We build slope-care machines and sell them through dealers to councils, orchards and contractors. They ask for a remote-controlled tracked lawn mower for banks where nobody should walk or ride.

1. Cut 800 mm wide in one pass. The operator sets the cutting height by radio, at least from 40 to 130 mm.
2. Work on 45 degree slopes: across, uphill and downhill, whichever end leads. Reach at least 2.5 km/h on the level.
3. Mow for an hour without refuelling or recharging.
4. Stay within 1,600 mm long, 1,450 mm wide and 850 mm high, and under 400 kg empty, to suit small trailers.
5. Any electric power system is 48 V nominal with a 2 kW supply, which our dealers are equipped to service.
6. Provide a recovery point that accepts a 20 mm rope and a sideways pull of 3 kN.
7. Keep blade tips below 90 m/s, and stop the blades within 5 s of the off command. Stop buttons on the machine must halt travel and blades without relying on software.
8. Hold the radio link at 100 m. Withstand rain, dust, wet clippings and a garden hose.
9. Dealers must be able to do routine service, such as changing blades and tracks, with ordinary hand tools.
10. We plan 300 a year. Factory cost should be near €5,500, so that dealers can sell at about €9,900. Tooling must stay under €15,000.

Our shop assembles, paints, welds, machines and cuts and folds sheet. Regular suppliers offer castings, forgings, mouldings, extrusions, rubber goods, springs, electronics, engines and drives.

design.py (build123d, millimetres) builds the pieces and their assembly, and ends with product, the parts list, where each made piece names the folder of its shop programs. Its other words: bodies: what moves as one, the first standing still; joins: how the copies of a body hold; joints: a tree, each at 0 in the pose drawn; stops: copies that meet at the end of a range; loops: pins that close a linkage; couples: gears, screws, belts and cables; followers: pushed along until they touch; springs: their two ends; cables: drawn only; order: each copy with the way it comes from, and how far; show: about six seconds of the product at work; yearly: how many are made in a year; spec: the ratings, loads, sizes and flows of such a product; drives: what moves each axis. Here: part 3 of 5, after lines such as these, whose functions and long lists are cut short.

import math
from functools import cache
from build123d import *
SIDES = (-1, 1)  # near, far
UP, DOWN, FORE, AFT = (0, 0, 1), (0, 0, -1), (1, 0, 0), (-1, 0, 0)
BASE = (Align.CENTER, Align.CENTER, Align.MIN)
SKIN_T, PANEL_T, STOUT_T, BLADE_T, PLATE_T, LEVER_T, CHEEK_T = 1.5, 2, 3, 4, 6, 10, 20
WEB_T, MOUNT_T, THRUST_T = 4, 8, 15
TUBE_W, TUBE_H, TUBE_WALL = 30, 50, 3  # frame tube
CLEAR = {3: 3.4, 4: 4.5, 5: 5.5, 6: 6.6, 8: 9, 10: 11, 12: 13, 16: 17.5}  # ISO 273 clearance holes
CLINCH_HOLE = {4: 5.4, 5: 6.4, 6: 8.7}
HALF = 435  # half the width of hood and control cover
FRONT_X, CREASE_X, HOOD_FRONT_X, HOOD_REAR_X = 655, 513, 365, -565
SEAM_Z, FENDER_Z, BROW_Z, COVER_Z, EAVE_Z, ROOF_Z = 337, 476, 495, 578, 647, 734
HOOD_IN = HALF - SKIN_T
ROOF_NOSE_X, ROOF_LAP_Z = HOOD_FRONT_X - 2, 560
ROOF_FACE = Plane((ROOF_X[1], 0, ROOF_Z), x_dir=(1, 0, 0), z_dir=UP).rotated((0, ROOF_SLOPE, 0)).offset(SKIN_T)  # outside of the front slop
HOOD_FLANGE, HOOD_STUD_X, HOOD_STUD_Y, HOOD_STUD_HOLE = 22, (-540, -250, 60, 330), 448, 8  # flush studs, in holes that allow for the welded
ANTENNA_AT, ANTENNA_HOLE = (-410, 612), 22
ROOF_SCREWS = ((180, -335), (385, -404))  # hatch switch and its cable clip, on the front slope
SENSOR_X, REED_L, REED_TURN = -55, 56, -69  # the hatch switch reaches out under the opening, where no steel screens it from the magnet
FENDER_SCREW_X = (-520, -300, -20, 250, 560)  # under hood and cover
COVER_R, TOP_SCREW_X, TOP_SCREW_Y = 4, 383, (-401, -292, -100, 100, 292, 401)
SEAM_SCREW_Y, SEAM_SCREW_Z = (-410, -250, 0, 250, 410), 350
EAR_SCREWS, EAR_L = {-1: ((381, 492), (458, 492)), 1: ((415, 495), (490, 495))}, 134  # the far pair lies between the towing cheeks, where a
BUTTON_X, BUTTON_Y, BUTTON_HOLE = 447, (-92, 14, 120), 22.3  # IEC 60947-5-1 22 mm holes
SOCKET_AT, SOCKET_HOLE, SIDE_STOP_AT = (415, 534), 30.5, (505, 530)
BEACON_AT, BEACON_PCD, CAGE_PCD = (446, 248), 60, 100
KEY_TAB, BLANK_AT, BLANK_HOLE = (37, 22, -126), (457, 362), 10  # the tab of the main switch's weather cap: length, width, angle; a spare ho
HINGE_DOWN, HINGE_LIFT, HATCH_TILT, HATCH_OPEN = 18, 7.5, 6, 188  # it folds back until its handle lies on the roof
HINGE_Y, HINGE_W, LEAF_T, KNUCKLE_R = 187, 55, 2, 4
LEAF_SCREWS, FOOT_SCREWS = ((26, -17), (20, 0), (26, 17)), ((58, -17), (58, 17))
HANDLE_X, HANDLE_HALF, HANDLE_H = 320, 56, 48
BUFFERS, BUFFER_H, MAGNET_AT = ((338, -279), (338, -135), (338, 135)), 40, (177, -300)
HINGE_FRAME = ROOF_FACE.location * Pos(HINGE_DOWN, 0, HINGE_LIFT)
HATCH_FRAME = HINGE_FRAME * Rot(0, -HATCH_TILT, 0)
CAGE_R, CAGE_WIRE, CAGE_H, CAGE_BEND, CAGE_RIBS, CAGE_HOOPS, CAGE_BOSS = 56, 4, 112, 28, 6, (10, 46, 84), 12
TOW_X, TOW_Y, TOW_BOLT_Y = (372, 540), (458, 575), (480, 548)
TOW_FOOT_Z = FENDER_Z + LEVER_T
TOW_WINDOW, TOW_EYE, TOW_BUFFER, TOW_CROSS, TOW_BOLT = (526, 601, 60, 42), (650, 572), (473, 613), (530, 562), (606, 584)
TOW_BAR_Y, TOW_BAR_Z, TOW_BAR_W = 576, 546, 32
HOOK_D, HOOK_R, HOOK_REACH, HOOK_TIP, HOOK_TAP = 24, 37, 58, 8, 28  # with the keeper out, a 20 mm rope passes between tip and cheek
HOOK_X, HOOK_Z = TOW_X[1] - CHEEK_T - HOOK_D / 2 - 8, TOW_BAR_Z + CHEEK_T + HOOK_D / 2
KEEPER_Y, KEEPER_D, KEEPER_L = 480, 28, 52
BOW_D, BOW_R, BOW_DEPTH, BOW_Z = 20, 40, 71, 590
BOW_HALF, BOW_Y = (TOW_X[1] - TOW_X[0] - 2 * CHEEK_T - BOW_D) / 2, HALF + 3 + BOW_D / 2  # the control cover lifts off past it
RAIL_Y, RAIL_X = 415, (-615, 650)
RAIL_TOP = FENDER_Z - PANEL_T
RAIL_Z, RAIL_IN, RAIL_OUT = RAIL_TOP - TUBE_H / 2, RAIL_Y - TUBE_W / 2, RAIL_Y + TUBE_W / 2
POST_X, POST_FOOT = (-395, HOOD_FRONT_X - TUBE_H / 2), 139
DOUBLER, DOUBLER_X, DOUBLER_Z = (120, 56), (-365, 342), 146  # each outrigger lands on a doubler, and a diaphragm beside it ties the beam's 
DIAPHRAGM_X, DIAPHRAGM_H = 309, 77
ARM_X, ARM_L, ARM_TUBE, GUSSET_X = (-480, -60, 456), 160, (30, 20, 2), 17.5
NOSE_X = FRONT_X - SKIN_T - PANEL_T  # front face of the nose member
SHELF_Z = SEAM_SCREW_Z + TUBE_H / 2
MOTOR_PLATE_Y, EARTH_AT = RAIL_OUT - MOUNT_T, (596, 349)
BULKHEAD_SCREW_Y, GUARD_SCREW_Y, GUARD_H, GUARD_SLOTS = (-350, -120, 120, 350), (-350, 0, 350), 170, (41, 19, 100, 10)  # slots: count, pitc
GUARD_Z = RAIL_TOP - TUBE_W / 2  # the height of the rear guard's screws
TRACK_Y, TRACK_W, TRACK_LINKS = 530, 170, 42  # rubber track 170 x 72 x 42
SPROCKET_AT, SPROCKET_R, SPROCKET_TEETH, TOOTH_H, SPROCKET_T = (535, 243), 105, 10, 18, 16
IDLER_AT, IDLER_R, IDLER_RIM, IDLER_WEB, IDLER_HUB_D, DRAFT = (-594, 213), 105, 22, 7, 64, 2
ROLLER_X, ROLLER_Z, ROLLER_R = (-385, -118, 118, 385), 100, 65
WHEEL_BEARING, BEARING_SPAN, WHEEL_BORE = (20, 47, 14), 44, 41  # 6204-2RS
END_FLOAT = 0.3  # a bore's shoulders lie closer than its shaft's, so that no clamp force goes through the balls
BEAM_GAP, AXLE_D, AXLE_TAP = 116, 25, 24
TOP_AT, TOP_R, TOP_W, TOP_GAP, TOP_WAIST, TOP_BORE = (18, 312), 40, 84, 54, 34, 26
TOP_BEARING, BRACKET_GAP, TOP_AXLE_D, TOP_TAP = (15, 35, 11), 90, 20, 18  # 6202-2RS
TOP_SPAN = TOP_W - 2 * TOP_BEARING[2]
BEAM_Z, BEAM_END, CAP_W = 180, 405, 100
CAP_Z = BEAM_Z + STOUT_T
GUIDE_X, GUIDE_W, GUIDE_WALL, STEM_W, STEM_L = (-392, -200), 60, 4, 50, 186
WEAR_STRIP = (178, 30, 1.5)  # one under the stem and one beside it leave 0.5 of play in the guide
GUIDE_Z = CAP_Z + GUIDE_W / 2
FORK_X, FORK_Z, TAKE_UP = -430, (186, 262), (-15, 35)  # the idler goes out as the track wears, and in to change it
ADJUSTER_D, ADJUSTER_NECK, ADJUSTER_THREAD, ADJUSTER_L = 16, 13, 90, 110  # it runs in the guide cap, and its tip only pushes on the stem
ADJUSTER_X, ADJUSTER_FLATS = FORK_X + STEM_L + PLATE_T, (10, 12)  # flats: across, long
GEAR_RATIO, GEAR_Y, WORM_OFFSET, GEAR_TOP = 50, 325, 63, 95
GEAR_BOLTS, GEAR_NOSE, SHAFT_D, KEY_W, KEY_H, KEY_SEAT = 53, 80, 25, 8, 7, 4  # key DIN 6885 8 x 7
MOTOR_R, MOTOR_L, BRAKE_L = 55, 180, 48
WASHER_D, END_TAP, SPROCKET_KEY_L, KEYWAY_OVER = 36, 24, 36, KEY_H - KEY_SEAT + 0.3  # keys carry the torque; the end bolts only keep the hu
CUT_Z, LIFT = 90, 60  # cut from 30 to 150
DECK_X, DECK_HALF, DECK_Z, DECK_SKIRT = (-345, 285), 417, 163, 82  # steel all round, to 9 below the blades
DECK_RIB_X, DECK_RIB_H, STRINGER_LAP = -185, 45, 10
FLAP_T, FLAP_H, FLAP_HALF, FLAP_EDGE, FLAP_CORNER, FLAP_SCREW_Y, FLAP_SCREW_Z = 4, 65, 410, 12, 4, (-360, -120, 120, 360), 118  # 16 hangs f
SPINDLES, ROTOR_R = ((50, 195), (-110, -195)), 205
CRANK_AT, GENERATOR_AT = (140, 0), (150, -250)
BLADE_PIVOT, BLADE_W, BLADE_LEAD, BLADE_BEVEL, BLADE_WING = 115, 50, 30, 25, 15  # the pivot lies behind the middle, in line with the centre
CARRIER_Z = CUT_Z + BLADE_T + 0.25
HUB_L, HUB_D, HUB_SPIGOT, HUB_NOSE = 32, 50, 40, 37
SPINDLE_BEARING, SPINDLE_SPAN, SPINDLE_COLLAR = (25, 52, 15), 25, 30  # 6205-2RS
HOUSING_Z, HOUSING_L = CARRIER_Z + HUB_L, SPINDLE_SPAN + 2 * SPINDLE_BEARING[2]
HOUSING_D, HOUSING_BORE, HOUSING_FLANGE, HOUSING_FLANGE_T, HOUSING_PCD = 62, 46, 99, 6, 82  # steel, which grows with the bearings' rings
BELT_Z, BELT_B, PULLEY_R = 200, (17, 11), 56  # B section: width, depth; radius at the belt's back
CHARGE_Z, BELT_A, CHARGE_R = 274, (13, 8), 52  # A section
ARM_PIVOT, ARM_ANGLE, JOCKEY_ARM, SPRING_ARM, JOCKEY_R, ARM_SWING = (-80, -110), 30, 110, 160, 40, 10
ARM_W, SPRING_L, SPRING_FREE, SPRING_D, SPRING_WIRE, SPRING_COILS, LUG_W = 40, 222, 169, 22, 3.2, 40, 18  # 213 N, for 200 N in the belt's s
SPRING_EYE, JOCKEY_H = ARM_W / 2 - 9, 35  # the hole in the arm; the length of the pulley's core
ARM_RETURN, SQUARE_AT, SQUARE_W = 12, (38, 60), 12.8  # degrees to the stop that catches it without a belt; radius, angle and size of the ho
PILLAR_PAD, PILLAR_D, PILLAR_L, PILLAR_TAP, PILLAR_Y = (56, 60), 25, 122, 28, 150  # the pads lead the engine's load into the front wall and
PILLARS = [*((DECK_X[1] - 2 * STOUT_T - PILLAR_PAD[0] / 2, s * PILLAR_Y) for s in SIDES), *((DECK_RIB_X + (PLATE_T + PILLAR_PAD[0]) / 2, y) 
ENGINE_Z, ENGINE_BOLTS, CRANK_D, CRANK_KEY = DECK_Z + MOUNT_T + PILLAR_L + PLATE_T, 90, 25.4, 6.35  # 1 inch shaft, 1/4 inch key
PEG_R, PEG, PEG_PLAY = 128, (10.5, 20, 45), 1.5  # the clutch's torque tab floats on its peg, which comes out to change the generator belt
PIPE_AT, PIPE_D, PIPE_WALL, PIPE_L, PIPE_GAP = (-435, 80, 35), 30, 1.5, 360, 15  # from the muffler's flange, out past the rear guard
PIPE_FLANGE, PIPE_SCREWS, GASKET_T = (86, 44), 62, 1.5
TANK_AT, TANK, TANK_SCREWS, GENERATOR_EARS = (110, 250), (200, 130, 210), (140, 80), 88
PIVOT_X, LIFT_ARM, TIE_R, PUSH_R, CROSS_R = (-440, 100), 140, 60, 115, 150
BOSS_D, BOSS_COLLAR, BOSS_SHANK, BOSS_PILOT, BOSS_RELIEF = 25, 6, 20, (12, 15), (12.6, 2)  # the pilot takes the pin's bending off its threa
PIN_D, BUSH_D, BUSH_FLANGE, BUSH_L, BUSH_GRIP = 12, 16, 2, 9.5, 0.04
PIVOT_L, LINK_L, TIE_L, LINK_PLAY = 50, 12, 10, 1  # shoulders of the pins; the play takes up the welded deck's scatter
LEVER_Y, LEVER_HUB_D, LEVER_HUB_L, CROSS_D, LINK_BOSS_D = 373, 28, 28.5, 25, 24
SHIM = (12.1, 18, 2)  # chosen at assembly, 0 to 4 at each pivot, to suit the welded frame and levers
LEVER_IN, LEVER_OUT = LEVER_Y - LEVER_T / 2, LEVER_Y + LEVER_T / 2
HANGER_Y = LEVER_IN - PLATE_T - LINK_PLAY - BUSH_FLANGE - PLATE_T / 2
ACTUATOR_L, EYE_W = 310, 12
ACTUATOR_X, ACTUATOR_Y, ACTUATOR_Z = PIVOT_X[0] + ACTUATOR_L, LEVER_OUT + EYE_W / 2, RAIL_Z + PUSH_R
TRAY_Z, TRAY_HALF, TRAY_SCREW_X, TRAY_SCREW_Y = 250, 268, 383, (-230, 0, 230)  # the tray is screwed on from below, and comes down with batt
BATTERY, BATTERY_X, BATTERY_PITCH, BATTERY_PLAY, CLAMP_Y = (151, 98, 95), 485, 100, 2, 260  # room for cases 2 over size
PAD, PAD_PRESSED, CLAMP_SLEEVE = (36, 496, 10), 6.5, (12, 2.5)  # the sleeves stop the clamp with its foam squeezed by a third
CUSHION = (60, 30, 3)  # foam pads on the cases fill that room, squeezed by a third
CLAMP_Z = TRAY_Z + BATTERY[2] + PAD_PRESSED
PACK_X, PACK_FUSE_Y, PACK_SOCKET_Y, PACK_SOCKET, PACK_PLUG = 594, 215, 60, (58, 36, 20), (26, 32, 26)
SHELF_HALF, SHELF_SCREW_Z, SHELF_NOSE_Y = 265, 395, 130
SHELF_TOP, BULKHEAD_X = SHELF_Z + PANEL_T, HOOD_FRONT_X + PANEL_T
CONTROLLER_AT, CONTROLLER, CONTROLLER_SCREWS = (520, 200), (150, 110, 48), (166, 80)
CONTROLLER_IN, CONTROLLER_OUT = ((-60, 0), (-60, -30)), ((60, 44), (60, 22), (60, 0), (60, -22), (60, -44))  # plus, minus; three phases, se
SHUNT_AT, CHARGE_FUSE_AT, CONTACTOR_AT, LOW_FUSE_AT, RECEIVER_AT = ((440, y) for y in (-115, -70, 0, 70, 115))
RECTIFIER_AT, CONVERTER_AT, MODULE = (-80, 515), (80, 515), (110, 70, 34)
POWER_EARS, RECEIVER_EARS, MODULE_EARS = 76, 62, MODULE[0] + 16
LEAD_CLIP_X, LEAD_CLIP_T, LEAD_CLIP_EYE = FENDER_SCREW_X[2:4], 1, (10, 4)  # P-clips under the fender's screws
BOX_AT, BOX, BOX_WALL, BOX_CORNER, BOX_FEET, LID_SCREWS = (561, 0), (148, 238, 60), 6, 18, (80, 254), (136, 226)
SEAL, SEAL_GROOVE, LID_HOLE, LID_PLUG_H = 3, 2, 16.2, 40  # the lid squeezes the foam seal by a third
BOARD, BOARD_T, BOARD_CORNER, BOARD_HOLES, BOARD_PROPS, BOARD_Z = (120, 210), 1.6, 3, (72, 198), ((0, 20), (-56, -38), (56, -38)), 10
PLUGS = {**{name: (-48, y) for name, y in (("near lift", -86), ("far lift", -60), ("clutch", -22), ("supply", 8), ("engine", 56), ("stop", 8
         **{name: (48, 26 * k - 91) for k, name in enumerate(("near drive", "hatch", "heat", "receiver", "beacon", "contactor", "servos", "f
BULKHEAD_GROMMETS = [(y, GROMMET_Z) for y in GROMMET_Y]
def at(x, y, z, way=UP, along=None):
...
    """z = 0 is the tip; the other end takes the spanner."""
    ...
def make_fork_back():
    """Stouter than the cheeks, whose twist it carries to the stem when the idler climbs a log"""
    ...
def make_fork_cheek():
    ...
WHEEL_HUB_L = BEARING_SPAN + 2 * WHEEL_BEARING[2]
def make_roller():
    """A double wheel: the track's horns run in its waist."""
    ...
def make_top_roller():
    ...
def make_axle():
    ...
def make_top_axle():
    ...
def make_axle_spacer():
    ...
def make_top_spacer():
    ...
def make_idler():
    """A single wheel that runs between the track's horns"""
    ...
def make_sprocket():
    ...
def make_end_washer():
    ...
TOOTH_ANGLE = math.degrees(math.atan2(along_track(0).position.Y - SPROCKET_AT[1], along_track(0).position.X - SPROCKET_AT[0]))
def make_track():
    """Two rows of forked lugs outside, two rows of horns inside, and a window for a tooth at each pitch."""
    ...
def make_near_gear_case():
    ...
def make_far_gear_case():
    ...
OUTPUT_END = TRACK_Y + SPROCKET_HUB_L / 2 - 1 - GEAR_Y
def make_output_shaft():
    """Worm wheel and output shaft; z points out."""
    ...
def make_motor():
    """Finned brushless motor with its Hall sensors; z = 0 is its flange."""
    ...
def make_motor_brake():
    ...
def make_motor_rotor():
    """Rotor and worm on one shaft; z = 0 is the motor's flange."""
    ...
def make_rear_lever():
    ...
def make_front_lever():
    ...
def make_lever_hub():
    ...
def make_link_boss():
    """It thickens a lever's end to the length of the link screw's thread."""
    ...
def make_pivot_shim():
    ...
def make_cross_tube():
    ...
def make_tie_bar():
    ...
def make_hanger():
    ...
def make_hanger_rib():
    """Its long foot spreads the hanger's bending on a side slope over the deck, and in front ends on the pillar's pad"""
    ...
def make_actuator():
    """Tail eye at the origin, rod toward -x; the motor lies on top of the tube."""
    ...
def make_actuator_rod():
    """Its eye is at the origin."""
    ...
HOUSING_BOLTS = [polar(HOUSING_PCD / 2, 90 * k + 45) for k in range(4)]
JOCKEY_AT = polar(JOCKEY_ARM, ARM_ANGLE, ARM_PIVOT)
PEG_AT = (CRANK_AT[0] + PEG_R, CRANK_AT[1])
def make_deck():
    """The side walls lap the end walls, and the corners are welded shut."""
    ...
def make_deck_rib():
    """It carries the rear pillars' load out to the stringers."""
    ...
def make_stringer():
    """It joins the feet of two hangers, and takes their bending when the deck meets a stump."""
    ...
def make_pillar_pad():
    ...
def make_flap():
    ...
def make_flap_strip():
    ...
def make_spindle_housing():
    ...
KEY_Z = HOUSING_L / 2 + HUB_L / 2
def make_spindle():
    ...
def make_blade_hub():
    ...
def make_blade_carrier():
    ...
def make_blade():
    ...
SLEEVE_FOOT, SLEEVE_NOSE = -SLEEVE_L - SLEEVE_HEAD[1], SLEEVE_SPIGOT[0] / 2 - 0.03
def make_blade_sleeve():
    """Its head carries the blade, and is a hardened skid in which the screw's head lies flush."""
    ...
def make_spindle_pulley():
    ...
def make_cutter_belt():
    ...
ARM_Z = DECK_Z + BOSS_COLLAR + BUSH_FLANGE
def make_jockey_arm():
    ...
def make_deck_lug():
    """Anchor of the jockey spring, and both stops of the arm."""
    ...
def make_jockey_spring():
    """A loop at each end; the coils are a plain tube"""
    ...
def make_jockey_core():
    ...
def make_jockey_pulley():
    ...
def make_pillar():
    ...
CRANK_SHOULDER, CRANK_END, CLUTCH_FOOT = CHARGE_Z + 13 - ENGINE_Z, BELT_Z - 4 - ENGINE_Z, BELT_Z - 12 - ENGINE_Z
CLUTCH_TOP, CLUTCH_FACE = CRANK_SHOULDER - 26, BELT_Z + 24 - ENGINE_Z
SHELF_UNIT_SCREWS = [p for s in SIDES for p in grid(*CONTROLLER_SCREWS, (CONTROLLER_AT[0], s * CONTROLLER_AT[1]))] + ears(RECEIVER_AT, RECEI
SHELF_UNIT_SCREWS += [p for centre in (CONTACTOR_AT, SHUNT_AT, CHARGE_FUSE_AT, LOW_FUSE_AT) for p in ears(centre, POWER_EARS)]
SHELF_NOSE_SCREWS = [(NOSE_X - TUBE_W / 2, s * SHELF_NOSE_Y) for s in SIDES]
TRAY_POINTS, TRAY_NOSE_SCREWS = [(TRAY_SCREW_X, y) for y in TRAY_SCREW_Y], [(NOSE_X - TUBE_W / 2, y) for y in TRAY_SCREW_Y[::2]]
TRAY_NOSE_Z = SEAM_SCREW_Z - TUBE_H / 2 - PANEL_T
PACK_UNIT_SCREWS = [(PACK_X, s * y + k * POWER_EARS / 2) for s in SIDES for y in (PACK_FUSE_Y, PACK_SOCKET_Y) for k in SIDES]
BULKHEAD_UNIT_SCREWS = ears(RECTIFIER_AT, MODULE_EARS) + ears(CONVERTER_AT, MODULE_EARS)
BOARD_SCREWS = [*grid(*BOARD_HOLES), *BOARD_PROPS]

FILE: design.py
@cache
def make_battery_nest():
    with BuildPart() as part:
        with BuildSketch():
            RectangleRounded(BATTERY[0] + 24, 2 * TRAY_HALF, 6)
            RectangleRounded(BATTERY[0] + 2 * BATTERY_PLAY, 4 * BATTERY_PITCH + BATTERY[1] + 2 * BATTERY_PLAY, 2, mode=Mode.SUBTRACT)
        extrude(amount=STOUT_T)
        holes(Plane.XY, [(0, s * CLAMP_Y) for s in SIDES], CLEAR[6])
    return part.part


@cache
def make_battery_clamp():
    with BuildPart() as part:
        extrude(Plane.XZ * strip([(-22, 16), (-22, 0), (22, 0), (22, 16)], PANEL_T, PANEL_T), TRAY_HALF, both=True)
        holes(Plane.XY, [(0, s * CLAMP_Y) for s in SIDES], CLEAR[6])
    return part.part


@cache
def make_clamp_sleeve():
    return ring(CLAMP_SLEEVE[0] - 2 * CLAMP_SLEEVE[1], CLAMP_SLEEVE[0], CLAMP_Z - TRAY_Z - STOUT_T)


@cache
def make_battery_pad():
    with BuildPart() as part:
        Box(*PAD, align=BASE)
    return part.part


@cache
def make_battery_cushion():
    with BuildPart() as part:
        Box(*CUSHION, align=BASE)
    return part.part


@cache
def make_shelf():
    sheet = Plane.XY.offset(SHELF_Z)
    with BuildPart() as part:
        extrude(Plane.XZ * strip([(BULKHEAD_X, SHELF_SCREW_Z + 14), (BULKHEAD_X, SHELF_Z), (NOSE_X - 3, SHELF_Z)], PANEL_T, PANEL_T), SHELF_HALF, both=True)
        holes(Plane.YZ.offset(BULKHEAD_X), [(y, SHELF_SCREW_Z) for y in TRAY_SCREW_Y], CLEAR[6])
        holes(sheet, SHELF_NOSE_SCREWS, CLEAR[6])
        holes(sheet, SHELF_UNIT_SCREWS, CLINCH_HOLE[4])
    return part.part


POLE_X, POLE_Y, POLE_H = 60, 26, 10


@cache
def make_battery():
    with BuildPart() as part:
        Box(*BATTERY, align=BASE)
        fillet(part.edges().filter_by(Axis.Z), 4)
        for s in SIDES:
            rod(12, (POLE_X, s * POLE_Y, BATTERY[2]), (POLE_X, s * POLE_Y, BATTERY[2] + POLE_H))
    return part.part


def unit(size, screws, studs=(), fins=0):
    """A potted unit on a 3 mm foot, with its terminal studs on top."""
    span = max(x for x, _ in screws) * 2 + 14
    with BuildPart() as part:
        Box(*size, align=BASE)
        fillet(part.edges().filter_by(Axis.Z), 4)
        Box(span, min(size[1] - 10, max(y for _, y in screws) * 2 + 20), 3, align=BASE)
        holes(Plane.XY, screws, CLEAR[4])
        for k in range(fins):
            y = (k - (fins - 1) / 2) * (size[1] - 16) / (fins - 1)
            block((-size[0] / 2 + 30, y - 1, size[2]), (size[0] / 2 - 30, y + 1, size[2] + 10))
        for x, y in studs:
            rod(10, (x, y, size[2]), (x, y, size[2] + 8))
    return part.part


@cache
def make_motor_controller():
    return unit(CONTROLLER, grid(*CONTROLLER_SCREWS), [(-60, 30), *CONTROLLER_IN, *CONTROLLER_OUT], 9)


@cache
def make_contactor():
    """The precharge resistor lies across its studs."""
    with BuildPart() as part:
        add(unit((58, 52, 62), ears((0, 0), POWER_EARS), [(0, -14), (0, 14), (20, 0)]))
        block((-24, -20, 62), (-12, 20, 70))
    return part.part


@cache
def make_shunt():
    return unit((58, 30, 20), ears((0, 0), POWER_EARS), [(-18, 0), (0, 0), (18, 0)])


@cache
def make_battery_socket():
    return unit(PACK_SOCKET, ears((0, 0), POWER_EARS), [(-22, 0), (22, 0)])


@cache
def make_battery_plug():
    with BuildPart() as part:
        Box(*PACK_PLUG, align=BASE)
        fillet(part.edges().filter_by(Axis.Z), 4)
    return part.part


@cache
def make_fuse_holder():
    return unit((58, 36, 28), ears((0, 0), POWER_EARS), [(-18, 0), (18, 0)])


@cache
def make_receiver():
    return unit((46, 32, 16), ears((0, 0), RECEIVER_EARS), [(s * 12, 0) for s in SIDES])


@cache
def make_power_module(studs):
    return unit(MODULE, ears((0, 0), MODULE_EARS), studs, 7)


def box_outline(grown):
    """The inside of the control box, grown by so much."""
    long, wide = (size - 2 * BOX_WALL + 2 * grown for size in BOX[:2])
    return outline([(-long / 2, -wide / 2), (long / 2, -wide / 2), (long / 2, wide / 2), (-long / 2, wide / 2)], BOX_CORNER + grown)


def seal_ring():
    return Face(box_outline((BOX_WALL + SEAL) / 2).outer_wire(), [box_outline((BOX_WALL - SEAL) / 2).outer_wire()])


@cache
def make_control_box():
    """Its feet and the lid's screws lie outside the seal."""
    with BuildPart() as part:
        Box(*BOX, align=BASE)
        fillet(part.edges().filter_by(Axis.Z), 6)
        Box(BOX_FEET[0] + 20, BOX_FEET[1] + 14, 3, align=BASE)
        extrude(Pos(0, 0, 3) * box_outline(0), BOX[2], mode=Mode.SUBTRACT)
        extrude(Pos(0, 0, BOX[2] - SEAL_GROOVE) * seal_ring(), SEAL, dir=UP, mode=Mode.SUBTRACT)
        for x, y in BOARD_SCREWS:
            rod(7, (x, y, 3), (x, y, BOARD_Z))
        holes(Plane.XY.offset(BOARD_Z), BOARD_SCREWS, 3, 8)
        holes(Plane.XY.offset(BOX[2]), grid(*LID_SCREWS), 4, 12)
        holes(Plane.XY, grid(*BOX_FEET), CLEAR[4])
    return part.part


@cache
def make_box_seal():
    with BuildPart() as part:
        extrude(seal_ring(), SEAL, dir=UP)
    return part.part


@cache
def make_box_lid():
    with BuildPart() as part:
        with BuildSketch():
            RectangleRounded(*BOX[:2], 6)
        extrude(amount=PANEL_T)
        holes(Plane.XY, grid(*LID_SCREWS), CLEAR[4])
        holes(Plane.XY, PLUGS.values(), LID_HOLE)
    return part.part


@cache
def make_lid_socket():
    """A panel socket on its O-ring, with the lead's moulded plug screwed on."""
    with BuildPart() as part:
        turned([(0, -14), (8, -14), (8, 0), (10, 0), (10, 5), (6, 5), (6, 9), (7.5, 9), (7.5, 22), (7, 22), (6, LID_PLUG_H), (0, LID_PLUG_H)])
    return part.part


@cache
def make_control_board():
    with BuildPart() as part:
        with BuildSketch():
            RectangleRounded(*BOARD, BOARD_CORNER)
        extrude(amount=BOARD_T)
        holes(Plane.XY, BOARD_SCREWS, 3.2)
    return part.part


@cache
def make_sensor(length=34, tail=17):
    """A potted sensor with a tapped insert."""
    with BuildPart() as part:
        block((-tail, -7, 0), (length - tail, 7, 12))
        holes(Plane.XY, [(0, 0)], 4, 9)
    return part.part


@cache
def make_lead_clip():
    y, z = LEAD_CLIP_EYE
    with BuildPart() as part:
        extrude(outline([(-6, -6, 5), (6, -6, 5), (6, y, 0), (-6, y, 0)]), LEAD_CLIP_T)
        rod(2 * z - 0.4, (-6, y, z), (6, y, z))
        rod(5.2, (-6, y, z), (6, y, z), Mode.SUBTRACT)
        holes(Plane.XY, [(0, 0)], CLEAR[6], LEAD_CLIP_T)
    return part.part

@cache
def make_cable_clip():
    with BuildPart() as part:
        Cylinder(6, 10, align=BASE)
        rod(12, (-5, 10, 7), (5, 10, 7))
        rod(6, (-5, 10, 7), (5, 10, 7), Mode.SUBTRACT)
        holes(Plane.XY, [(0, 0)], 4, 9)
    return part.part


# ======== Where each copy stands; near side first ========

def out(s):
    return 0, s, 0


def on(frame, points, z=0, flip=False):
    """Places at points of a frame, at height z in it; flip turns them over."""
    return [frame * at(x, y, z, DOWN if flip else UP) for x, y in points]


def ends(hubs, reach):
    """Two places on each hub's axis, reach from its middle and facing outward."""
    return [hub * at(0, 0, s * reach, (0, 0, s)) for hub in hubs for s in SIDES]


def lifted(places, z):
    return [place * Pos(0, 0, z) for place in places]


WORLD = Location()
NEAR_WALL, END_WALL = upright(0, -HALF, 0), at(0, 0, 0, FORE)
ROLLERS = [upright(x, s * TRACK_Y, ROLLER_Z) for s in SIDES for x in ROLLER_X]
IDLERS = [upright(IDLER_AT[0], s * TRACK_Y, IDLER_AT[1]) for s in SIDES]
TOPS = [upright(TOP_AT[0], s * TRACK_Y, TOP_AT[1]) for s in SIDES]
STEMS = [at(FORK_X, s * TRACK_Y - WEAR_STRIP[2] / 2, GUIDE_Z + WEAR_STRIP[2] / 2) for s in SIDES]
OUTPUTS = [at(SPROCKET_AT[0], s * GEAR_Y, SPROCKET_AT[1], out(s)) * Rot(0, 0, -s * TOOTH_ANGLE) for s in SIDES]
MOTORS = [at(SPROCKET_AT[0] - WORM_OFFSET, s * GEAR_Y, SPROCKET_AT[1] + GEAR_TOP) for s in SIDES]
LEVER_HUB_Y = RAIL_IN - BOSS_COLLAR - SHIM[2] - BUSH_FLANGE - LEVER_HUB_L / 2
LEVER_HUBS = [*(upright(x, s * LEVER_HUB_Y, RAIL_Z) for x in PIVOT_X for s in SIDES), at(*ARM_PIVOT, ARM_Z + LEVER_HUB_L / 2)]
PIVOTS = [*(at(x, s * (RAIL_IN - BOSS_COLLAR), RAIL_Z, out(-s)) for x in PIVOT_X for s in SIDES), at(*ARM_PIVOT, DECK_Z + BOSS_COLLAR)]
HANGER_PINS = [at(x + LIFT_ARM, s * (LEVER_IN - PLATE_T), RAIL_Z, out(-s)) for x in PIVOT_X for s in SIDES]
TIE_PINS = [at(x, s * LEVER_OUT, RAIL_Z + TIE_R, out(s)) for x in PIVOT_X for s in SIDES]
HOUSINGS = [at(*p, HOUSING_Z + HOUSING_L / 2) for p in SPINDLES]
CARRIERS = [at(*p, CARRIER_Z) * Rot(0, 0, 90 * k) for k, p in enumerate(SPINDLES)]
BLADE_PINS = [carrier * Rot(0, 0, 180 * k) * Pos(BLADE_PIVOT, 0) for carrier in CARRIERS for k in range(2)]
ENGINE, GENERATOR, TANK_PLACE = (at(*p, ENGINE_Z) for p in (CRANK_AT, GENERATOR_AT, TANK_AT))
ARM = at(*ARM_PIVOT, ARM_Z) * Rot(0, 0, ARM_ANGLE)
PIPE = ENGINE * at(*PIPE_AT, AFT)
SPRING = ARM * at(SPRING_ARM, SPRING_EYE, LEVER_T / 2, (0, 1, 0), UP)
ANCHOR = SPRING * at(0, -EYE_W / 2, SPRING_L - SPRING_WIRE / 2 - 5.05, (0, 1, 0), DOWN)
FLAPS = [at(x, 0, FLAP_SCREW_Z, (s, 0, 0), out(s)) for s, x in zip(SIDES, DECK_X)]
BEACON = at(*BEACON_AT, COVER_Z)
CAGE = BEACON * Pos(0, 0, PANEL_T)
BUTTONS = [at(BUTTON_X, y, COVER_Z) for y in BUTTON_Y]
SIDE_STOP = NEAR_WALL * Pos(*SIDE_STOP_AT)
GUARD = at(RAIL_X[0], 0, GUARD_Z, AFT, (0, -1, 0))
BULKHEAD, SHELF = END_WALL * Pos(0, 0, BULKHEAD_X), at(0, 0, SHELF_TOP)
BOX_PLACE = at(*BOX_AT, SHELF_TOP)
BOARD_PLACE, LID = (BOX_PLACE * Pos(0, 0, z) for z in (BOARD_Z, BOX[2]))
PACK_FUSES, PACK_SOCKETS = ([across(PACK_X, s * y, TRAY_Z) for s in SIDES] for y in (PACK_FUSE_Y, -PACK_SOCKET_Y))  # 48 V, 12 V
CASES = [at(BATTERY_X, k * BATTERY_PITCH, TRAY_Z) for k in range(-2, 3)]
CUSHIONS = [[case * at(x * BATTERY[0] / 2, y * BATTERY[1] / 2, CUSHION[1] / 2, (x, y, 0)) for x, y in ((-1, 0), (1, 0), (0, 1), (0, -1))[:3 if k else 4]] for k, case in enumerate(CASES)]
HINGES = [Pos(0, s * HINGE_Y) for s in SIDES]
HATCH_UNDER = -LEAF_T - SKIN_T
HOUSING_POINTS = [(x + u, y + v) for x, y in SPINDLES for u, v in HOUSING_BOLTS]
STUD_POINTS = [(x, s * HOOD_STUD_Y) for s in SIDES for x in HOOD_STUD_X]
TOW_POINTS = [(ARM_X[2], y) for y in TOW_BOLT_Y]
SHELF_POINTS = [(y, SHELF_SCREW_Z) for y in TRAY_SCREW_Y]
CLAMP_POINTS = [(BATTERY_X, s * CLAMP_Y) for s in SIDES]
LEAF_POINTS = [(x, s * HINGE_Y + y) for s in SIDES for x, y in LEAF_SCREWS]
FOOT_POINTS = [(HINGE_DOWN + x, s * HINGE_Y + y) for s in SIDES for x, y in FOOT_SCREWS]
TOP_POINTS = [(TOP_SCREW_X, y) for y in TOP_SCREW_Y]
SEAM_POINTS = [(y, SEAM_SCREW_Z) for y in SEAM_SCREW_Y]
FENDER_POINTS = [(x, s * RAIL_Y) for s in SIDES for x in FENDER_SCREW_X]
GUARD_POINTS = [(y, 0) for y in GUARD_SCREW_Y]
BULKHEAD_SCREWS = on(BULKHEAD, [(y, RAIL_Z) for y in BULKHEAD_SCREW_Y])
NOSE_SCREWS = on(WORLD, TRAY_NOSE_SCREWS, TRAY_NOSE_Z, True) + on(SHELF, SHELF_NOSE_SCREWS)

PLACES = {
    # Frame
    "Side rail": [at(0, s * RAIL_Y, RAIL_Z) for s in SIDES],
    "Front cross member": [across(HOOD_FRONT_X - TUBE_W / 2, 0, RAIL_Z)],
    "Rear cross member": [across(RAIL_X[0] + TUBE_H / 2, 0, RAIL_Z)],
    "Nose member": [across(NOSE_X - TUBE_W / 2, 0, SEAM_SCREW_Z)],
    "Post": [at(x, s * RAIL_Y, POST_FOOT, FORE, UP) for s in SIDES for x in POST_X],
    "Outrigger": [at(x, s * RAIL_OUT, POST_FOOT + TUBE_W / 2, UP, out(s)) for s in SIDES for x in POST_X],
    "Fender arm": [at(x, s * RAIL_OUT, RAIL_TOP - ARM_TUBE[1] / 2, UP, out(s)) for s in SIDES for x in ARM_X][:-1],
    "Tow arm": [across(ARM_X[2], RAIL_OUT, RAIL_TOP - TUBE_W / 2)],
    "Motor plate": [upright(0, s * (MOTOR_PLATE_Y + MOUNT_T / 2), 0) for s in SIDES],
    "Arm gusset": [at(ARM_X[2] + s * GUSSET_X, RAIL_OUT, RAIL_TOP - TUBE_W, AFT) for s in SIDES],
    "Pivot boss": PIVOTS,
    "Actuator bracket": [upright(ACTUATOR_X, s * (RAIL_IN - LEVER_T / 2), ACTUATOR_Z) for s in SIDES],
    "Roller beam": [at(0, s * TRACK_Y, 0) for s in SIDES],
    "Doubler": [upright(x, s * (RAIL_OUT + OUTRIGGER_L + PLATE_T / 2), DOUBLER_Z) for s in SIDES for x in DOUBLER_X],
    "Diaphragm": [at(k * DIAPHRAGM_X, s * TRACK_Y, BEAM_Z - STOUT_T, FORE) for s in SIDES for k in SIDES],
    "Beam cap": [at(0, s * TRACK_Y, BEAM_Z) for s in SIDES],
    "Top bracket": [at(TOP_AT[0], s * TRACK_Y, CAP_Z, UP, (k, 0, 0)) for s in SIDES for k in SIDES],
    "Guide tube": [at(0, s * TRACK_Y, GUIDE_Z) for s in SIDES],
    "Guide cap": [at(GUIDE_X[1], s * TRACK_Y, GUIDE_Z, FORE) for s in SIDES],
    "Guide gusset": [upright(GUIDE_X[0], s * TRACK_Y + k * (GUIDE_W + PLATE_T) / 2, CAP_Z) for s in SIDES for k in SIDES],
    "Rivet nut": on(WORLD, FENDER_POINTS, RAIL_TOP) + on(GUARD, GUARD_POINTS) + lifted(BULKHEAD_SCREWS + NOSE_SCREWS, -PANEL_T) + on(END_WALL, SEAM_POINTS, NOSE_X),
    # Running gear
    "Fork stem": STEMS,
    "Wear strip": [stem * at(STEM_L - WEAR_STRIP[0] / 2, way[1] * STEM_W / 2, way[2] * STEM_W / 2, way) for stem in STEMS for way in (DOWN, out(1))],
    "Stem plate": [stem * at(STEM_L, 0, 0, FORE) for stem in STEMS],
    "Fork back": [at(FORK_X - LEVER_T, s * TRACK_Y, sum(FORK_Z) / 2, FORE) for s in SIDES],
    "Fork cheek": [hub * Pos(0, 0, k * (BEAM_GAP + PLATE_T) / 2) for hub in IDLERS for k in SIDES],
    "Adjuster screw": [at(ADJUSTER_X, s * TRACK_Y, GUIDE_Z, FORE) for s in SIDES],
    "Lock nut": [at(GUIDE_X[1] + THRUST_T, s * TRACK_Y, GUIDE_Z, FORE) for s in SIDES],
    "Roller": lifted(ROLLERS, END_FLOAT / 2),
    "Idler": lifted(IDLERS, END_FLOAT / 2),
    "Axle": ROLLERS + IDLERS,
    "Wheel bearing inner": ends(ROLLERS + IDLERS, BEARING_SPAN / 2),
    "Wheel bearing outer": ends(ROLLERS + IDLERS, BEARING_SPAN / 2),
    "Axle spacer": ends(ROLLERS + IDLERS, WHEEL_HUB_L / 2),
    "Axle washer": ends(ROLLERS, BEAM_GAP / 2 + STOUT_T) + ends(IDLERS, BEAM_GAP / 2 + PLATE_T),
    "Axle screw": ends(ROLLERS, BEAM_GAP / 2 + STOUT_T + WASHERS[12][2]) + ends(IDLERS, BEAM_GAP / 2 + PLATE_T + WASHERS[12][2]),
    "Top roller": lifted(TOPS, END_FLOAT / 2),
    "Top axle": TOPS,
    "Top bearing inner": ends(TOPS, TOP_SPAN / 2),
    "Top bearing outer": ends(TOPS, TOP_SPAN / 2),
    "Top spacer": ends(TOPS, TOP_W / 2),
    "Top axle screw": ends(TOPS, BRACKET_GAP / 2 + STOUT_T),
    "Near gear case": [at(SPROCKET_AT[0], -GEAR_Y, SPROCKET_AT[1])],
    "Far gear case": [at(SPROCKET_AT[0], GEAR_Y, SPROCKET_AT[1])],
    "Output shaft": OUTPUTS,
    "Motor": MOTORS,
    "Motor brake": lifted(MOTORS, MOTOR_L),
    "Motor rotor": MOTORS,
    "Gearmotor screw": [at(x, s * RAIL_OUT, z, out(s)) for s in SIDES for x, z in grid(2 * GEAR_BOLTS, 2 * GEAR_BOLTS, SPROCKET_AT)],
    "Sprocket key": [shaft * Pos(SHAFT_D / 2 - KEY_SEAT, 0, TRACK_Y - GEAR_Y) for shaft in OUTPUTS],
    "Sprocket": lifted(OUTPUTS, TRACK_Y - GEAR_Y),
    "End washer": lifted(OUTPUTS, OUTPUT_END + 1) + ends(HOUSINGS, HOUSING_L / 2 + HUB_L) + [at(*GENERATOR_AT, ENGINE_Z + CLUTCH_TOP, DOWN)],
    "End bolt": lifted(OUTPUTS, OUTPUT_END + 1 + BLADE_T) + ends(HOUSINGS, HOUSING_L / 2 + HUB_L + BLADE_T) + [at(*GENERATOR_AT, ENGINE_Z + CLUTCH_TOP - BLADE_T, DOWN)],
    "Track": [upright(0, s * TRACK_Y, 0) for s in SIDES],
    # Lift
    "Rear lever": [upright(PIVOT_X[0], s * LEVER_Y, RAIL_Z) for s in SIDES],
    "Front lever": [upright(PIVOT_X[1], s * LEVER_Y, RAIL_Z) for s in SIDES],
    "Lever hub": LEVER_HUBS,
    "Link boss": lifted(HANGER_PINS, -PLATE_T),
    "Cross tube": [across(PIVOT_X[0], 0, RAIL_Z + CROSS_R)],
    "Tie bar": [upright(sum(PIVOT_X) / 2, s * (LEVER_OUT + BUSH_FLANGE + PLATE_T / 2), RAIL_Z + TIE_R) for s in SIDES],
    "Bush": [end * at(0, 0, 0, DOWN) for end in ends(LEVER_HUBS, LEVER_HUB_L / 2 + BUSH_FLANGE)] + lifted(HANGER_PINS, LINK_PLAY) + TIE_PINS,
    "Pivot shim": PIVOTS[:4] + lifted(PIVOTS[4:], LEVER_HUB_L + 2 * BUSH_FLANGE),
    "Pivot screw": lifted(PIVOTS, -BOSS_PILOT[1]),
    "Tie screw": TIE_PINS,
    "Link screw": HANGER_PINS,
    "Actuator": [at(ACTUATOR_X, s * ACTUATOR_Y, ACTUATOR_Z) for s in SIDES],
    "Actuator rod": [at(PIVOT_X[0], s * ACTUATOR_Y, ACTUATOR_Z) for s in SIDES],
    "Actuator screw": [at(PIVOT_X[0], s * LEVER_OUT, ACTUATOR_Z, out(s)) for s in SIDES] + [at(ACTUATOR_X, s * (RAIL_IN - LEVER_T), ACTUATOR_Z, out(-s)) for s in SIDES],
    # Deck and cutter
    "Deck": [WORLD],
    "Hanger": [upright(x + LIFT_ARM, s * HANGER_Y, RAIL_Z) for x in PIVOT_X for s in SIDES],
    "Hanger rib": [at(x + LIFT_ARM, s * (HANGER_Y - PLATE_T / 2), DECK_Z, (-s, 0, 0), out(-s)) for x in PIVOT_X for s in SIDES],
    "Deck rib": [END_WALL * Pos(0, DECK_Z, DECK_RIB_X)],
    "Stringer": [upright(sum(PIVOT_X) / 2 + LIFT_ARM, s * (HANGER_Y + (PLATE_T + WEB_T) / 2), DECK_Z) for s in SIDES],
    "Pillar pad": on(WORLD, PILLARS, DECK_Z),
    "Deck lug": [Pos(0, 0, DECK_Z - ARM_Z - LEVER_T / 2) * ANCHOR * at(0, 0, 0, DOWN), ARM * Rot(0, 0, -ARM_SWING) * at(SPRING_ARM - 20, -ARM_W / 2, DECK_Z - ARM_Z, (0, -1, 0)),
                 ARM * Rot(0, 0, ARM_RETURN) * at(JOCKEY_ARM - 45, ARM_W / 2, DECK_Z - ARM_Z, (0, 1, 0), AFT)],
    "Flap": FLAPS,
    "Flap strip": lifted(FLAPS, FLAP_T),
    "Flap screw": [flap * Pos(y, 0, FLAP_T + PANEL_T) for flap in FLAPS for y in FLAP_SCREW_Y],
    "Flap nut": [flap * at(y, 0, -STOUT_T, DOWN) for flap in FLAPS for y in FLAP_SCREW_Y],
    "Spindle housing": lifted(HOUSINGS, END_FLOAT / 2),
    "Spindle": [housing * Rot(0, 0, 90 * k) for k, housing in enumerate(HOUSINGS)],
    "Spindle bearing inner": ends(HOUSINGS, SPINDLE_SPAN / 2),
    "Spindle bearing outer": ends(HOUSINGS, SPINDLE_SPAN / 2),
    "Housing screw": on(WORLD, HOUSING_POINTS, DECK_Z + HOUSING_FLANGE_T),
    "Housing nut": on(WORLD, HOUSING_POINTS, DECK_Z - STOUT_T, True),
    "Spindle key": [housing * Rot(0, 0, 90 * k) * Pos(SHAFT_D / 2 - KEY_SEAT, 0, s * (KEY_Z - 2)) for k, housing in enumerate(HOUSINGS) for s in SIDES],
    "Blade hub": CARRIERS,
    "Blade carrier": CARRIERS,
    "Blade": lifted(BLADE_PINS, CUT_Z - CARRIER_Z),
    "Blade sleeve": BLADE_PINS,
    "Blade bolt": [pin * at(0, 0, SLEEVE_FOOT, DOWN) for pin in BLADE_PINS],
    "Blade nut": lifted(BLADE_PINS, PLATE_T),
    "Spindle pulley": lifted(CARRIERS, HUB_L + HOUSING_L),
    "Jockey arm": [ARM],
    "Jockey core": [ARM * Pos(JOCKEY_ARM, 0, LEVER_T)],
    "Jockey pulley": [at(*JOCKEY_AT, BELT_Z)],
    "Jockey bolt": [ARM * Pos(JOCKEY_ARM, 0, LEVER_T + JOCKEY_H)],
    "Jockey spring": [SPRING],
    "Spring anchor": [ANCHOR],
    "Cutter belt": [at(0, 0, BELT_Z)],
    "Pillar": on(WORLD, PILLARS, DECK_Z + MOUNT_T + PILLAR_L / 2),
    "Pillar screw": on(WORLD, PILLARS, ENGINE_Z) + on(WORLD, PILLARS, DECK_Z - STOUT_T, True),
    "Engine plate": [at(0, 0, ENGINE_Z - PLATE_T)],
    "Engine": [ENGINE],
    "Engine shroud": [ENGINE],
    "Carburettor": [ENGINE],
    "Muffler": [ENGINE],
    "Pipe gasket": [PIPE],
    "Pipe flange": lifted([PIPE], GASKET_T),
    "Tail pipe": lifted([PIPE], GASKET_T + WEB_T),
    "Pipe screw": on(PIPE, ears((0, 0), PIPE_SCREWS), GASKET_T + WEB_T),
    "Crankshaft": [ENGINE],
    "Engine screw": on(ENGINE, grid(2 * ENGINE_BOLTS, 2 * ENGINE_BOLTS), -PLATE_T, True),
    "Charge pulley": on(WORLD, [CRANK_AT, GENERATOR_AT], CHARGE_Z),
    "Clutch rotor": [ENGINE],
    "Clutch pulley": [ENGINE],
    "Clutch coil": [ENGINE],
    "Clutch peg": [at(*PEG_AT, ENGINE_Z - PLATE_T, DOWN)],
    "Peg bolt": [at(*PEG_AT, ENGINE_Z - PLATE_T - PEG[2], DOWN)],
    "Peg nut": [at(*PEG_AT, ENGINE_Z)],
    "Crank washer": [ENGINE * at(0, 0, CLUTCH_FOOT, DOWN)],
    "Crank bolt": [ENGINE * at(0, 0, CLUTCH_FOOT - BLADE_T, DOWN)],
    "Generator": [GENERATOR],
    "Generator rotor": [GENERATOR],
    "Generator washer": on(GENERATOR, ears((0, 0), 2 * GENERATOR_EARS), -PLATE_T, True),
    "Generator screw": on(GENERATOR, ears((0, 0), 2 * GENERATOR_EARS), -PLATE_T - WASHERS[8][2], True),
    "Generator belt": [at(0, 0, CHARGE_Z)],
    "Fuel tank": [TANK_PLACE],
    "Tank screw": on(TANK_PLACE, grid(*TANK_SCREWS), -PLATE_T, True),
    # Electrics
    "Bulkhead": [WORLD],
    "Bulkhead screw": BULKHEAD_SCREWS,
    "Bulkhead nut": on(BULKHEAD, SHELF_POINTS, -PANEL_T, True) + on(WORLD, TRAY_POINTS, TRAY_Z + PANEL_T) + on(WORLD, TOP_POINTS, COVER_Z - SKIN_T - PANEL_T, True),
    "Ear nut": [at(x, s * (HOOD_IN - PANEL_T), z, out(-s)) for s in SIDES for x, z in EAR_SCREWS[s]],
    "Module nut": on(BULKHEAD, BULKHEAD_UNIT_SCREWS, -PANEL_T, True),
    "Grommet": on(BULKHEAD, BULKHEAD_GROMMETS, -PANEL_T),
    "Battery tray": [WORLD],
    "Battery nest": [at(BATTERY_X, 0, TRAY_Z)],
    "Tray nut": on(WORLD, CLAMP_POINTS, TRAY_Z - PANEL_T, True),
    "Pack nut": on(WORLD, PACK_UNIT_SCREWS, TRAY_Z - PANEL_T, True),
    "Tray screw": on(WORLD, TRAY_POINTS, TRAY_Z - PANEL_T, True),
    "Nose screw": NOSE_SCREWS,
    "Battery": CASES[:4],
    "Starter battery": CASES[4:],
    "Battery cushion": [place for places in CUSHIONS for place in places],
    "Clamp sleeve": on(WORLD, CLAMP_POINTS, TRAY_Z + STOUT_T),
    "Battery clamp": [at(BATTERY_X, 0, CLAMP_Z)],
    "Battery pad": [at(BATTERY_X, 0, CLAMP_Z - PAD[2])],
    "Clamp screw": on(WORLD, CLAMP_POINTS, CLAMP_Z + PANEL_T),
    "Shelf": [WORLD],
    "Shelf nut": on(SHELF, SHELF_UNIT_SCREWS, -PANEL_T, True),
    "Shelf screw": on(BULKHEAD, SHELF_POINTS, PANEL_T),
    "Motor controller": on(SHELF, [(CONTROLLER_AT[0], s * CONTROLLER_AT[1]) for s in SIDES]),
    "Contactor": on(SHELF, [CONTACTOR_AT]),
    "Shunt": on(SHELF, [SHUNT_AT]),
    "Fuse holder": PACK_FUSES[:1],
    "Starter fuse": PACK_FUSES[1:],
    "Battery socket": PACK_SOCKETS,
    "Battery plug": lifted(PACK_SOCKETS, PACK_SOCKET[2]),
    "Pack screw": on(WORLD, PACK_UNIT_SCREWS, TRAY_Z + 3),
    "Charge fuse": on(SHELF, [CHARGE_FUSE_AT]),
    "Low fuse": on(SHELF, [LOW_FUSE_AT]),
    "Receiver": on(SHELF, [RECEIVER_AT]),
    "Rectifier": on(BULKHEAD, [RECTIFIER_AT]),
    "Converter": on(BULKHEAD, [CONVERTER_AT]),
    "Unit screw": on(SHELF, SHELF_UNIT_SCREWS, 3) + on(BULKHEAD, BULKHEAD_UNIT_SCREWS, 3),
    "Control box": [BOX_PLACE],
    "Box seal": lifted([LID], -SEAL_GROOVE),
    "Control board": [BOARD_PLACE],
    "Board screw": on(BOARD_PLACE, BOARD_SCREWS, BOARD_T),
    "Box lid": [LID],
    "Lid socket": on(LID, PLUGS.values(), PANEL_T),
    "Lid nut": on(LID, PLUGS.values(), 0, True),
    "Lid screw": on(LID, grid(*LID_SCREWS), PANEL_T),
    "Earth screw": [at(EARTH_AT[0], -RAIL_OUT, EARTH_AT[1], out(-1))],
    "Earth nut": [at(EARTH_AT[0], -MOTOR_PLATE_Y, EARTH_AT[1], out(1))],
    # Fenders and covers
    "Near fender": [WORLD],
    "Far fender": [WORLD],
    "Lead clip": [at(x, s * RAIL_Y, FENDER_Z, UP, (s, 0, 0)) for s in SIDES for x in LEAD_CLIP_X],
    "Fender screw": [at(x, y, FENDER_Z + LEAD_CLIP_T * (x in LEAD_CLIP_X)) for x, y in FENDER_POINTS],
    "Rear guard": [GUARD],
    "Guard screw": on(GUARD, GUARD_POINTS, SKIN_T),
    "Skirt": [WORLD],
    "Control cover": [WORLD],
    "Near cover side": [upright(0, SKIN_T / 2 - HALF, 0)],
    "Far cover side": [upright(0, HALF - SKIN_T / 2, 0)],
    "Cover washer": on(WORLD, TOP_POINTS, COVER_Z) + on(END_WALL, SEAM_POINTS, FRONT_X),
    "Cover screw": on(WORLD, TOP_POINTS, COVER_Z + WASHERS[6][2]),
    "Seam screw": on(END_WALL, SEAM_POINTS, FRONT_X + WASHERS[6][2]),
    "Ear screw": [at(x, s * HALF, z, out(s)) for s in SIDES for x, z in EAR_SCREWS[s]],
    "Key switch": BUTTONS[:1],
    "Key knob": lifted(BUTTONS[:1], 5),
    "Stop switch": BUTTONS[1:],
    "Stop mushroom": lifted(BUTTONS[1:], 12),
    "Side stop switch": [SIDE_STOP],
    "Side stop knob": lifted([SIDE_STOP], 17),
    "Charge socket": [NEAR_WALL * Pos(*SOCKET_AT)],
    "Switch nut": [place * at(0, 0, -SKIN_T, DOWN) for place in (*BUTTONS, SIDE_STOP)],
    "Socket nut": [NEAR_WALL * at(*SOCKET_AT, -SKIN_T, DOWN)],
    "Blanking plug": [at(*BLANK_AT, COVER_Z)],
    "Beacon base": [BEACON],
    "Beacon lens": [BEACON],
    "Beacon screw": on(BEACON, BEACON_POINTS, -SKIN_T, True),
    "Cage ring": [BEACON],
    "Cage rib": [CAGE * Rot(0, 0, 360 * k / CAGE_RIBS) for k in range(CAGE_RIBS)],
    "Cage hoop": [CAGE * Pos(0, 0, z) for z in CAGE_HOOPS],
    "Cage boss": [CAGE * Pos(0, 0, CAGE_H)],
    "Cage nut": on(BEACON, CAGE_POINTS, -SKIN_T, True),
    "Cage screw": on(CAGE, CAGE_POINTS),
    # Hood and hatch
    "Hood roof": [WORLD],
    "Near hood side": [WORLD],
    "Far hood side": [WORLD],
    "Hood stud": on(WORLD, STUD_POINTS, FENDER_Z + SKIN_T, True),
    "Hood nut": on(WORLD, STUD_POINTS, RAIL_TOP, True),
    "Antenna": [END_WALL * Pos(*ANTENNA_AT, ROOF_NOSE_X + SKIN_T)],
    "Hatch switch": [ROOF_FACE.location * at(*ROOF_SCREWS[0], -SKIN_T, DOWN) * Rot(0, 0, REED_TURN)],
    "Heat sensor": on(WORLD, [(SENSOR_X, 0)], ROOF_Z, True),
    "Cable clip": on(ROOF_FACE.location, ROOF_SCREWS[1:], -SKIN_T, True),
    "Roof screw": on(ROOF_FACE.location, ROOF_SCREWS) + on(WORLD, [(SENSOR_X, 0)], ROOF_Z + SKIN_T),
    "Foot nut": on(ROOF_FACE.location, FOOT_POINTS, -SKIN_T, True),
    "Hinge foot": [HINGE_FRAME * hinge for hinge in HINGES],
    "Hinge leaf": [HATCH_FRAME * hinge for hinge in HINGES],
    "Foot screw": on(ROOF_FACE.location, FOOT_POINTS, LEAF_T),
    "Hatch": [HATCH_FRAME],
    "Leaf nut": on(HATCH_FRAME, LEAF_POINTS, HATCH_UNDER, True),
    "Leaf screw": on(HATCH_FRAME, LEAF_POINTS),
    "Handle": [HATCH_FRAME * Pos(HANDLE_X, 0, -LEAF_T)],
    "Handle screw": on(HATCH_FRAME, [(HANDLE_X, s * HANDLE_HALF) for s in SIDES], HATCH_UNDER, True),
    "Buffer": on(HATCH_FRAME, BUFFERS, HATCH_UNDER, True),
    "Hatch magnet": on(HATCH_FRAME, [MAGNET_AT], HATCH_UNDER, True),
    "Buffer screw": on(HATCH_FRAME, [*BUFFERS, MAGNET_AT], -LEAF_T),
    # Towing gear
    "Tow base": [at(0, 0, FENDER_Z)],
    "Front tow cheek": [END_WALL * Pos(0, 0, TOW_X[1] - CHEEK_T)],
    "Rear tow cheek": [END_WALL * Pos(0, 0, TOW_X[0])],
    "Tow bar": [at(0, TOW_BAR_Y, TOW_BAR_Z)],
    "Tow bow": [at(sum(TOW_X) / 2, BOW_Y, BOW_Z)],
    "Keeper post": [at(TOW_X[1], KEEPER_Y, HOOK_Z)],
    "Tow hook": [at(HOOK_X, TOW_BAR_Y, HOOK_Z)],
    "Hook bolt": [at(HOOK_X, TOW_BAR_Y, HOOK_Z + HOOK_D / 2)],
    "Keeper bolt": [at(HOOK_X + 2 * HOOK_R, KEEPER_Y - KEEPER_D / 2, HOOK_Z, out(-1))],
    "Cross bolt": [at(TOW_X[0], *TOW_CROSS, AFT)],
    "Cheek bolt": [END_WALL * Pos(*TOW_BOLT, TOW_X[0] + CHEEK_T)],
    "Tow buffer": [END_WALL * Pos(*TOW_BUFFER, TOW_X[0] + CHEEK_T)],
    "Tow buffer screw": [END_WALL * Pos(*TOW_BUFFER, TOW_X[0] + CHEEK_T + 14)],
    "Crush sleeve": on(WORLD, TOW_POINTS, RAIL_TOP - TUBE_W + TUBE_WALL),

    "Tow screw": on(WORLD, TOW_POINTS, TOW_FOOT_Z),
    "Tow nut": on(WORLD, TOW_POINTS, RAIL_TOP - TUBE_W, True),
}

if __name__ == "__main__":
    assembly = Compound(children=[
        *[place * make_side_rail() for place in PLACES["Side rail"]],  # Side rail
        *[place * make_front_cross_member() for place in PLACES["Front cross member"]],  # Front cross member
        *[place * make_rear_cross_member() for place in PLACES["Rear cross member"]],  # Rear cross member
        *[place * make_nose_member() for place in PLACES["Nose member"]],  # Nose member
        *[place * make_post() for place in PLACES["Post"]],  # Post
        *[place * make_outrigger() for place in PLACES["Outrigger"]],  # Outrigger
        *[place * make_fender_arm() for place in PLACES["Fender arm"]],  # Fender arm
        *[place * make_tow_arm() for place in PLACES["Tow arm"]],  # Tow arm
        *[place * make_motor_plate() for place in PLACES["Motor plate"]],  # Motor plate
        *[place * make_arm_gusset() for place in PLACES["Arm gusset"]],  # Arm gusset
        *[place * make_pivot_boss() for place in PLACES["Pivot boss"]],  # Pivot boss
        *[place * make_actuator_bracket() for place in PLACES["Actuator bracket"]],  # Actuator bracket
        *[place * make_roller_beam() for place in PLACES["Roller beam"]],  # Roller beam
        *[place * make_doubler() for place in PLACES["Doubler"]],  # Doubler
        *[place * make_diaphragm() for place in PLACES["Diaphragm"]],  # Diaphragm
        *[place * make_beam_cap() for place in PLACES["Beam cap"]],  # Beam cap
        *[place * make_top_bracket() for place in PLACES["Top bracket"]],  # Top bracket
        *[place * make_guide_tube() for place in PLACES["Guide tube"]],  # Guide tube
        *[place * make_guide_cap() for place in PLACES["Guide cap"]],  # Guide cap
        *[place * make_guide_gusset() for place in PLACES["Guide gusset"]],  # Guide gusset
        *[place * make_rivet_nut() for place in PLACES["Rivet nut"]],  # Rivet nut
        *[place * make_fork_stem() for place in PLACES["Fork stem"]],  # Fork stem
        *[place * make_wear_strip() for place in PLACES["Wear strip"]],  # Wear strip
        *[place * make_stem_plate() for place in PLACES["Stem plate"]],  # Stem plate
        *[place * make_fork_back() for place in PLACES["Fork back"]],  # Fork back
        *[place * make_fork_cheek() for place in PLACES["Fork cheek"]],  # Fork cheek
        *[place * make_adjuster_screw() for place in PLACES["Adjuster screw"]],  # Adjuster screw
        *[place * make_nut(ADJUSTER_D, False) for place in PLACES["Lock nut"]],  # Lock nut
        *[place * make_roller() for place in PLACES["Roller"]],  # Roller
        *[place * make_idler() for place in PLACES["Idler"]],  # Idler
        *[place * make_axle() for place in PLACES["Axle"]],  # Axle
        *[place * make_inner_ring(WHEEL_BEARING) for place in PLACES["Wheel bearing inner"]],  # Wheel bearing inner
        *[place * make_outer_ring(WHEEL_BEARING) for place in PLACES["Wheel bearing outer"]],  # Wheel bearing outer
        *[place * make_axle_spacer() for place in PLACES["Axle spacer"]],  # Axle spacer
        *[place * make_washer(12) for place in PLACES["Axle washer"]],  # Axle washer
        *[place * make_socket_screw(12, 25) for place in PLACES["Axle screw"]],  # Axle screw
        *[place * make_top_roller() for place in PLACES["Top roller"]],  # Top roller
        *[place * make_top_axle() for place in PLACES["Top axle"]],  # Top axle
        *[place * make_inner_ring(TOP_BEARING) for place in PLACES["Top bearing inner"]],  # Top bearing inner
        *[place * make_outer_ring(TOP_BEARING) for place in PLACES["Top bearing outer"]],  # Top bearing outer
        *[place * make_top_spacer() for place in PLACES["Top spacer"]],  # Top spacer
        *[place * make_socket_screw(8, 16) for place in PLACES["Top axle screw"]],  # Top axle screw
        *[place * make_near_gear_case() for place in PLACES["Near gear case"]],  # Near gear case
        *[place * make_far_gear_case() for place in PLACES["Far gear case"]],  # Far gear case
        *[place * make_output_shaft() for place in PLACES["Output shaft"]],  # Output shaft
        *[place * make_motor() for place in PLACES["Motor"]],  # Motor
        *[place * make_motor_brake() for place in PLACES["Motor brake"]],  # Motor brake
        *[place * make_motor_rotor() for place in PLACES["Motor rotor"]],  # Motor rotor
        *[place * make_socket_screw(10, 25) for place in PLACES["Gearmotor screw"]],  # Gearmotor screw
        *[place * make_key(SPROCKET_KEY_L) for place in PLACES["Sprocket key"]],  # Sprocket key
        *[place * make_sprocket() for place in PLACES["Sprocket"]],  # Sprocket
        *[place * make_end_washer() for place in PLACES["End washer"]],  # End washer
        *[place * make_hex_bolt(10, 25) for place in PLACES["End bolt"]],  # End bolt
        *[place * make_track() for place in PLACES["Track"]],  # Track
        *[place * make_rear_lever() for place in PLACES["Rear lever"]],  # Rear lever
        *[place * make_front_lever() for place in PLACES["Front lever"]],  # Front lever
        *[place * make_lever_hub() for place in PLACES["Lever hub"]],  # Lever hub
        *[place * make_link_boss() for place in PLACES["Link boss"]],  # Link boss
        *[place * make_cross_tube() for place in PLACES["Cross tube"]],  # Cross tube
        *[place * make_tie_bar() for place in PLACES["Tie bar"]],  # Tie bar
        *[place * make_bush() for place in PLACES["Bush"]],  # Bush
        *[place * make_pivot_shim() for place in PLACES["Pivot shim"]],  # Pivot shim
        *[place * make_shoulder_screw(PIN_D, PIVOT_L) for place in PLACES["Pivot screw"]],  # Pivot screw
        *[place * make_shoulder_screw(PIN_D, TIE_L) for place in PLACES["Tie screw"]],  # Tie screw
        *[place * make_shoulder_screw(PIN_D, LINK_L) for place in PLACES["Link screw"]],  # Link screw
        *[place * make_actuator() for place in PLACES["Actuator"]],  # Actuator
        *[place * make_actuator_rod() for place in PLACES["Actuator rod"]],  # Actuator rod
        *[place * make_shoulder_screw(10, EYE_W) for place in PLACES["Actuator screw"]],  # Actuator screw
        *[place * make_deck() for place in PLACES["Deck"]],  # Deck
        *[place * make_hanger() for place in PLACES["Hanger"]],  # Hanger
        *[place * make_hanger_rib() for place in PLACES["Hanger rib"]],  # Hanger rib
        *[place * make_deck_rib() for place in PLACES["Deck rib"]],  # Deck rib
        *[place * make_stringer() for place in PLACES["Stringer"]],  # Stringer
        *[place * make_pillar_pad() for place in PLACES["Pillar pad"]],  # Pillar pad
        *[place * make_deck_lug() for place in PLACES["Deck lug"]],  # Deck lug
        *[place * make_flap() for place in PLACES["Flap"]],  # Flap
        *[place * make_flap_strip() for place in PLACES["Flap strip"]],  # Flap strip
        *[place * make_button_screw(6, 20) for place in PLACES["Flap screw"]],  # Flap screw
        *[place * make_nut(6) for place in PLACES["Flap nut"]],  # Flap nut
        *[place * make_spindle_housing() for place in PLACES["Spindle housing"]],  # Spindle housing
        *[place * make_spindle() for place in PLACES["Spindle"]],  # Spindle
        *[place * make_inner_ring(SPINDLE_BEARING) for place in PLACES["Spindle bearing inner"]],  # Spindle bearing inner
        *[place * make_outer_ring(SPINDLE_BEARING) for place in PLACES["Spindle bearing outer"]],  # Spindle bearing outer
        *[place * make_socket_screw(8, 20) for place in PLACES["Housing screw"]],  # Housing screw
        *[place * make_nut(8) for place in PLACES["Housing nut"]],  # Housing nut
        *[place * make_key() for place in PLACES["Spindle key"]],  # Spindle key
        *[place * make_blade_hub() for place in PLACES["Blade hub"]],  # Blade hub
        *[place * make_blade_carrier() for place in PLACES["Blade carrier"]],  # Blade carrier
        *[place * make_blade() for place in PLACES["Blade"]],  # Blade
        *[place * make_blade_sleeve() for place in PLACES["Blade sleeve"]],  # Blade sleeve
        *[place * make_sunk_screw(10, 30) for place in PLACES["Blade bolt"]],  # Blade bolt
        *[place * make_flange_nut(10) for place in PLACES["Blade nut"]],  # Blade nut
        *[place * make_spindle_pulley() for place in PLACES["Spindle pulley"]],  # Spindle pulley
        *[place * make_jockey_arm() for place in PLACES["Jockey arm"]],  # Jockey arm
        *[place * make_jockey_core() for place in PLACES["Jockey core"]],  # Jockey core
        *[place * make_jockey_pulley() for place in PLACES["Jockey pulley"]],  # Jockey pulley
        *[place * make_hex_bolt(10, 45) for place in PLACES["Jockey bolt"]],  # Jockey bolt
        *[place * make_jockey_spring() for place in PLACES["Jockey spring"]],  # Jockey spring
        *[place * make_shoulder_screw(10, EYE_W) for place in PLACES["Spring anchor"]],  # Spring anchor
        *[place * make_cutter_belt() for place in PLACES["Cutter belt"]],  # Cutter belt
        *[place * make_pillar() for place in PLACES["Pillar"]],  # Pillar
        *[place * make_socket_screw(10, 30) for place in PLACES["Pillar screw"]],  # Pillar screw
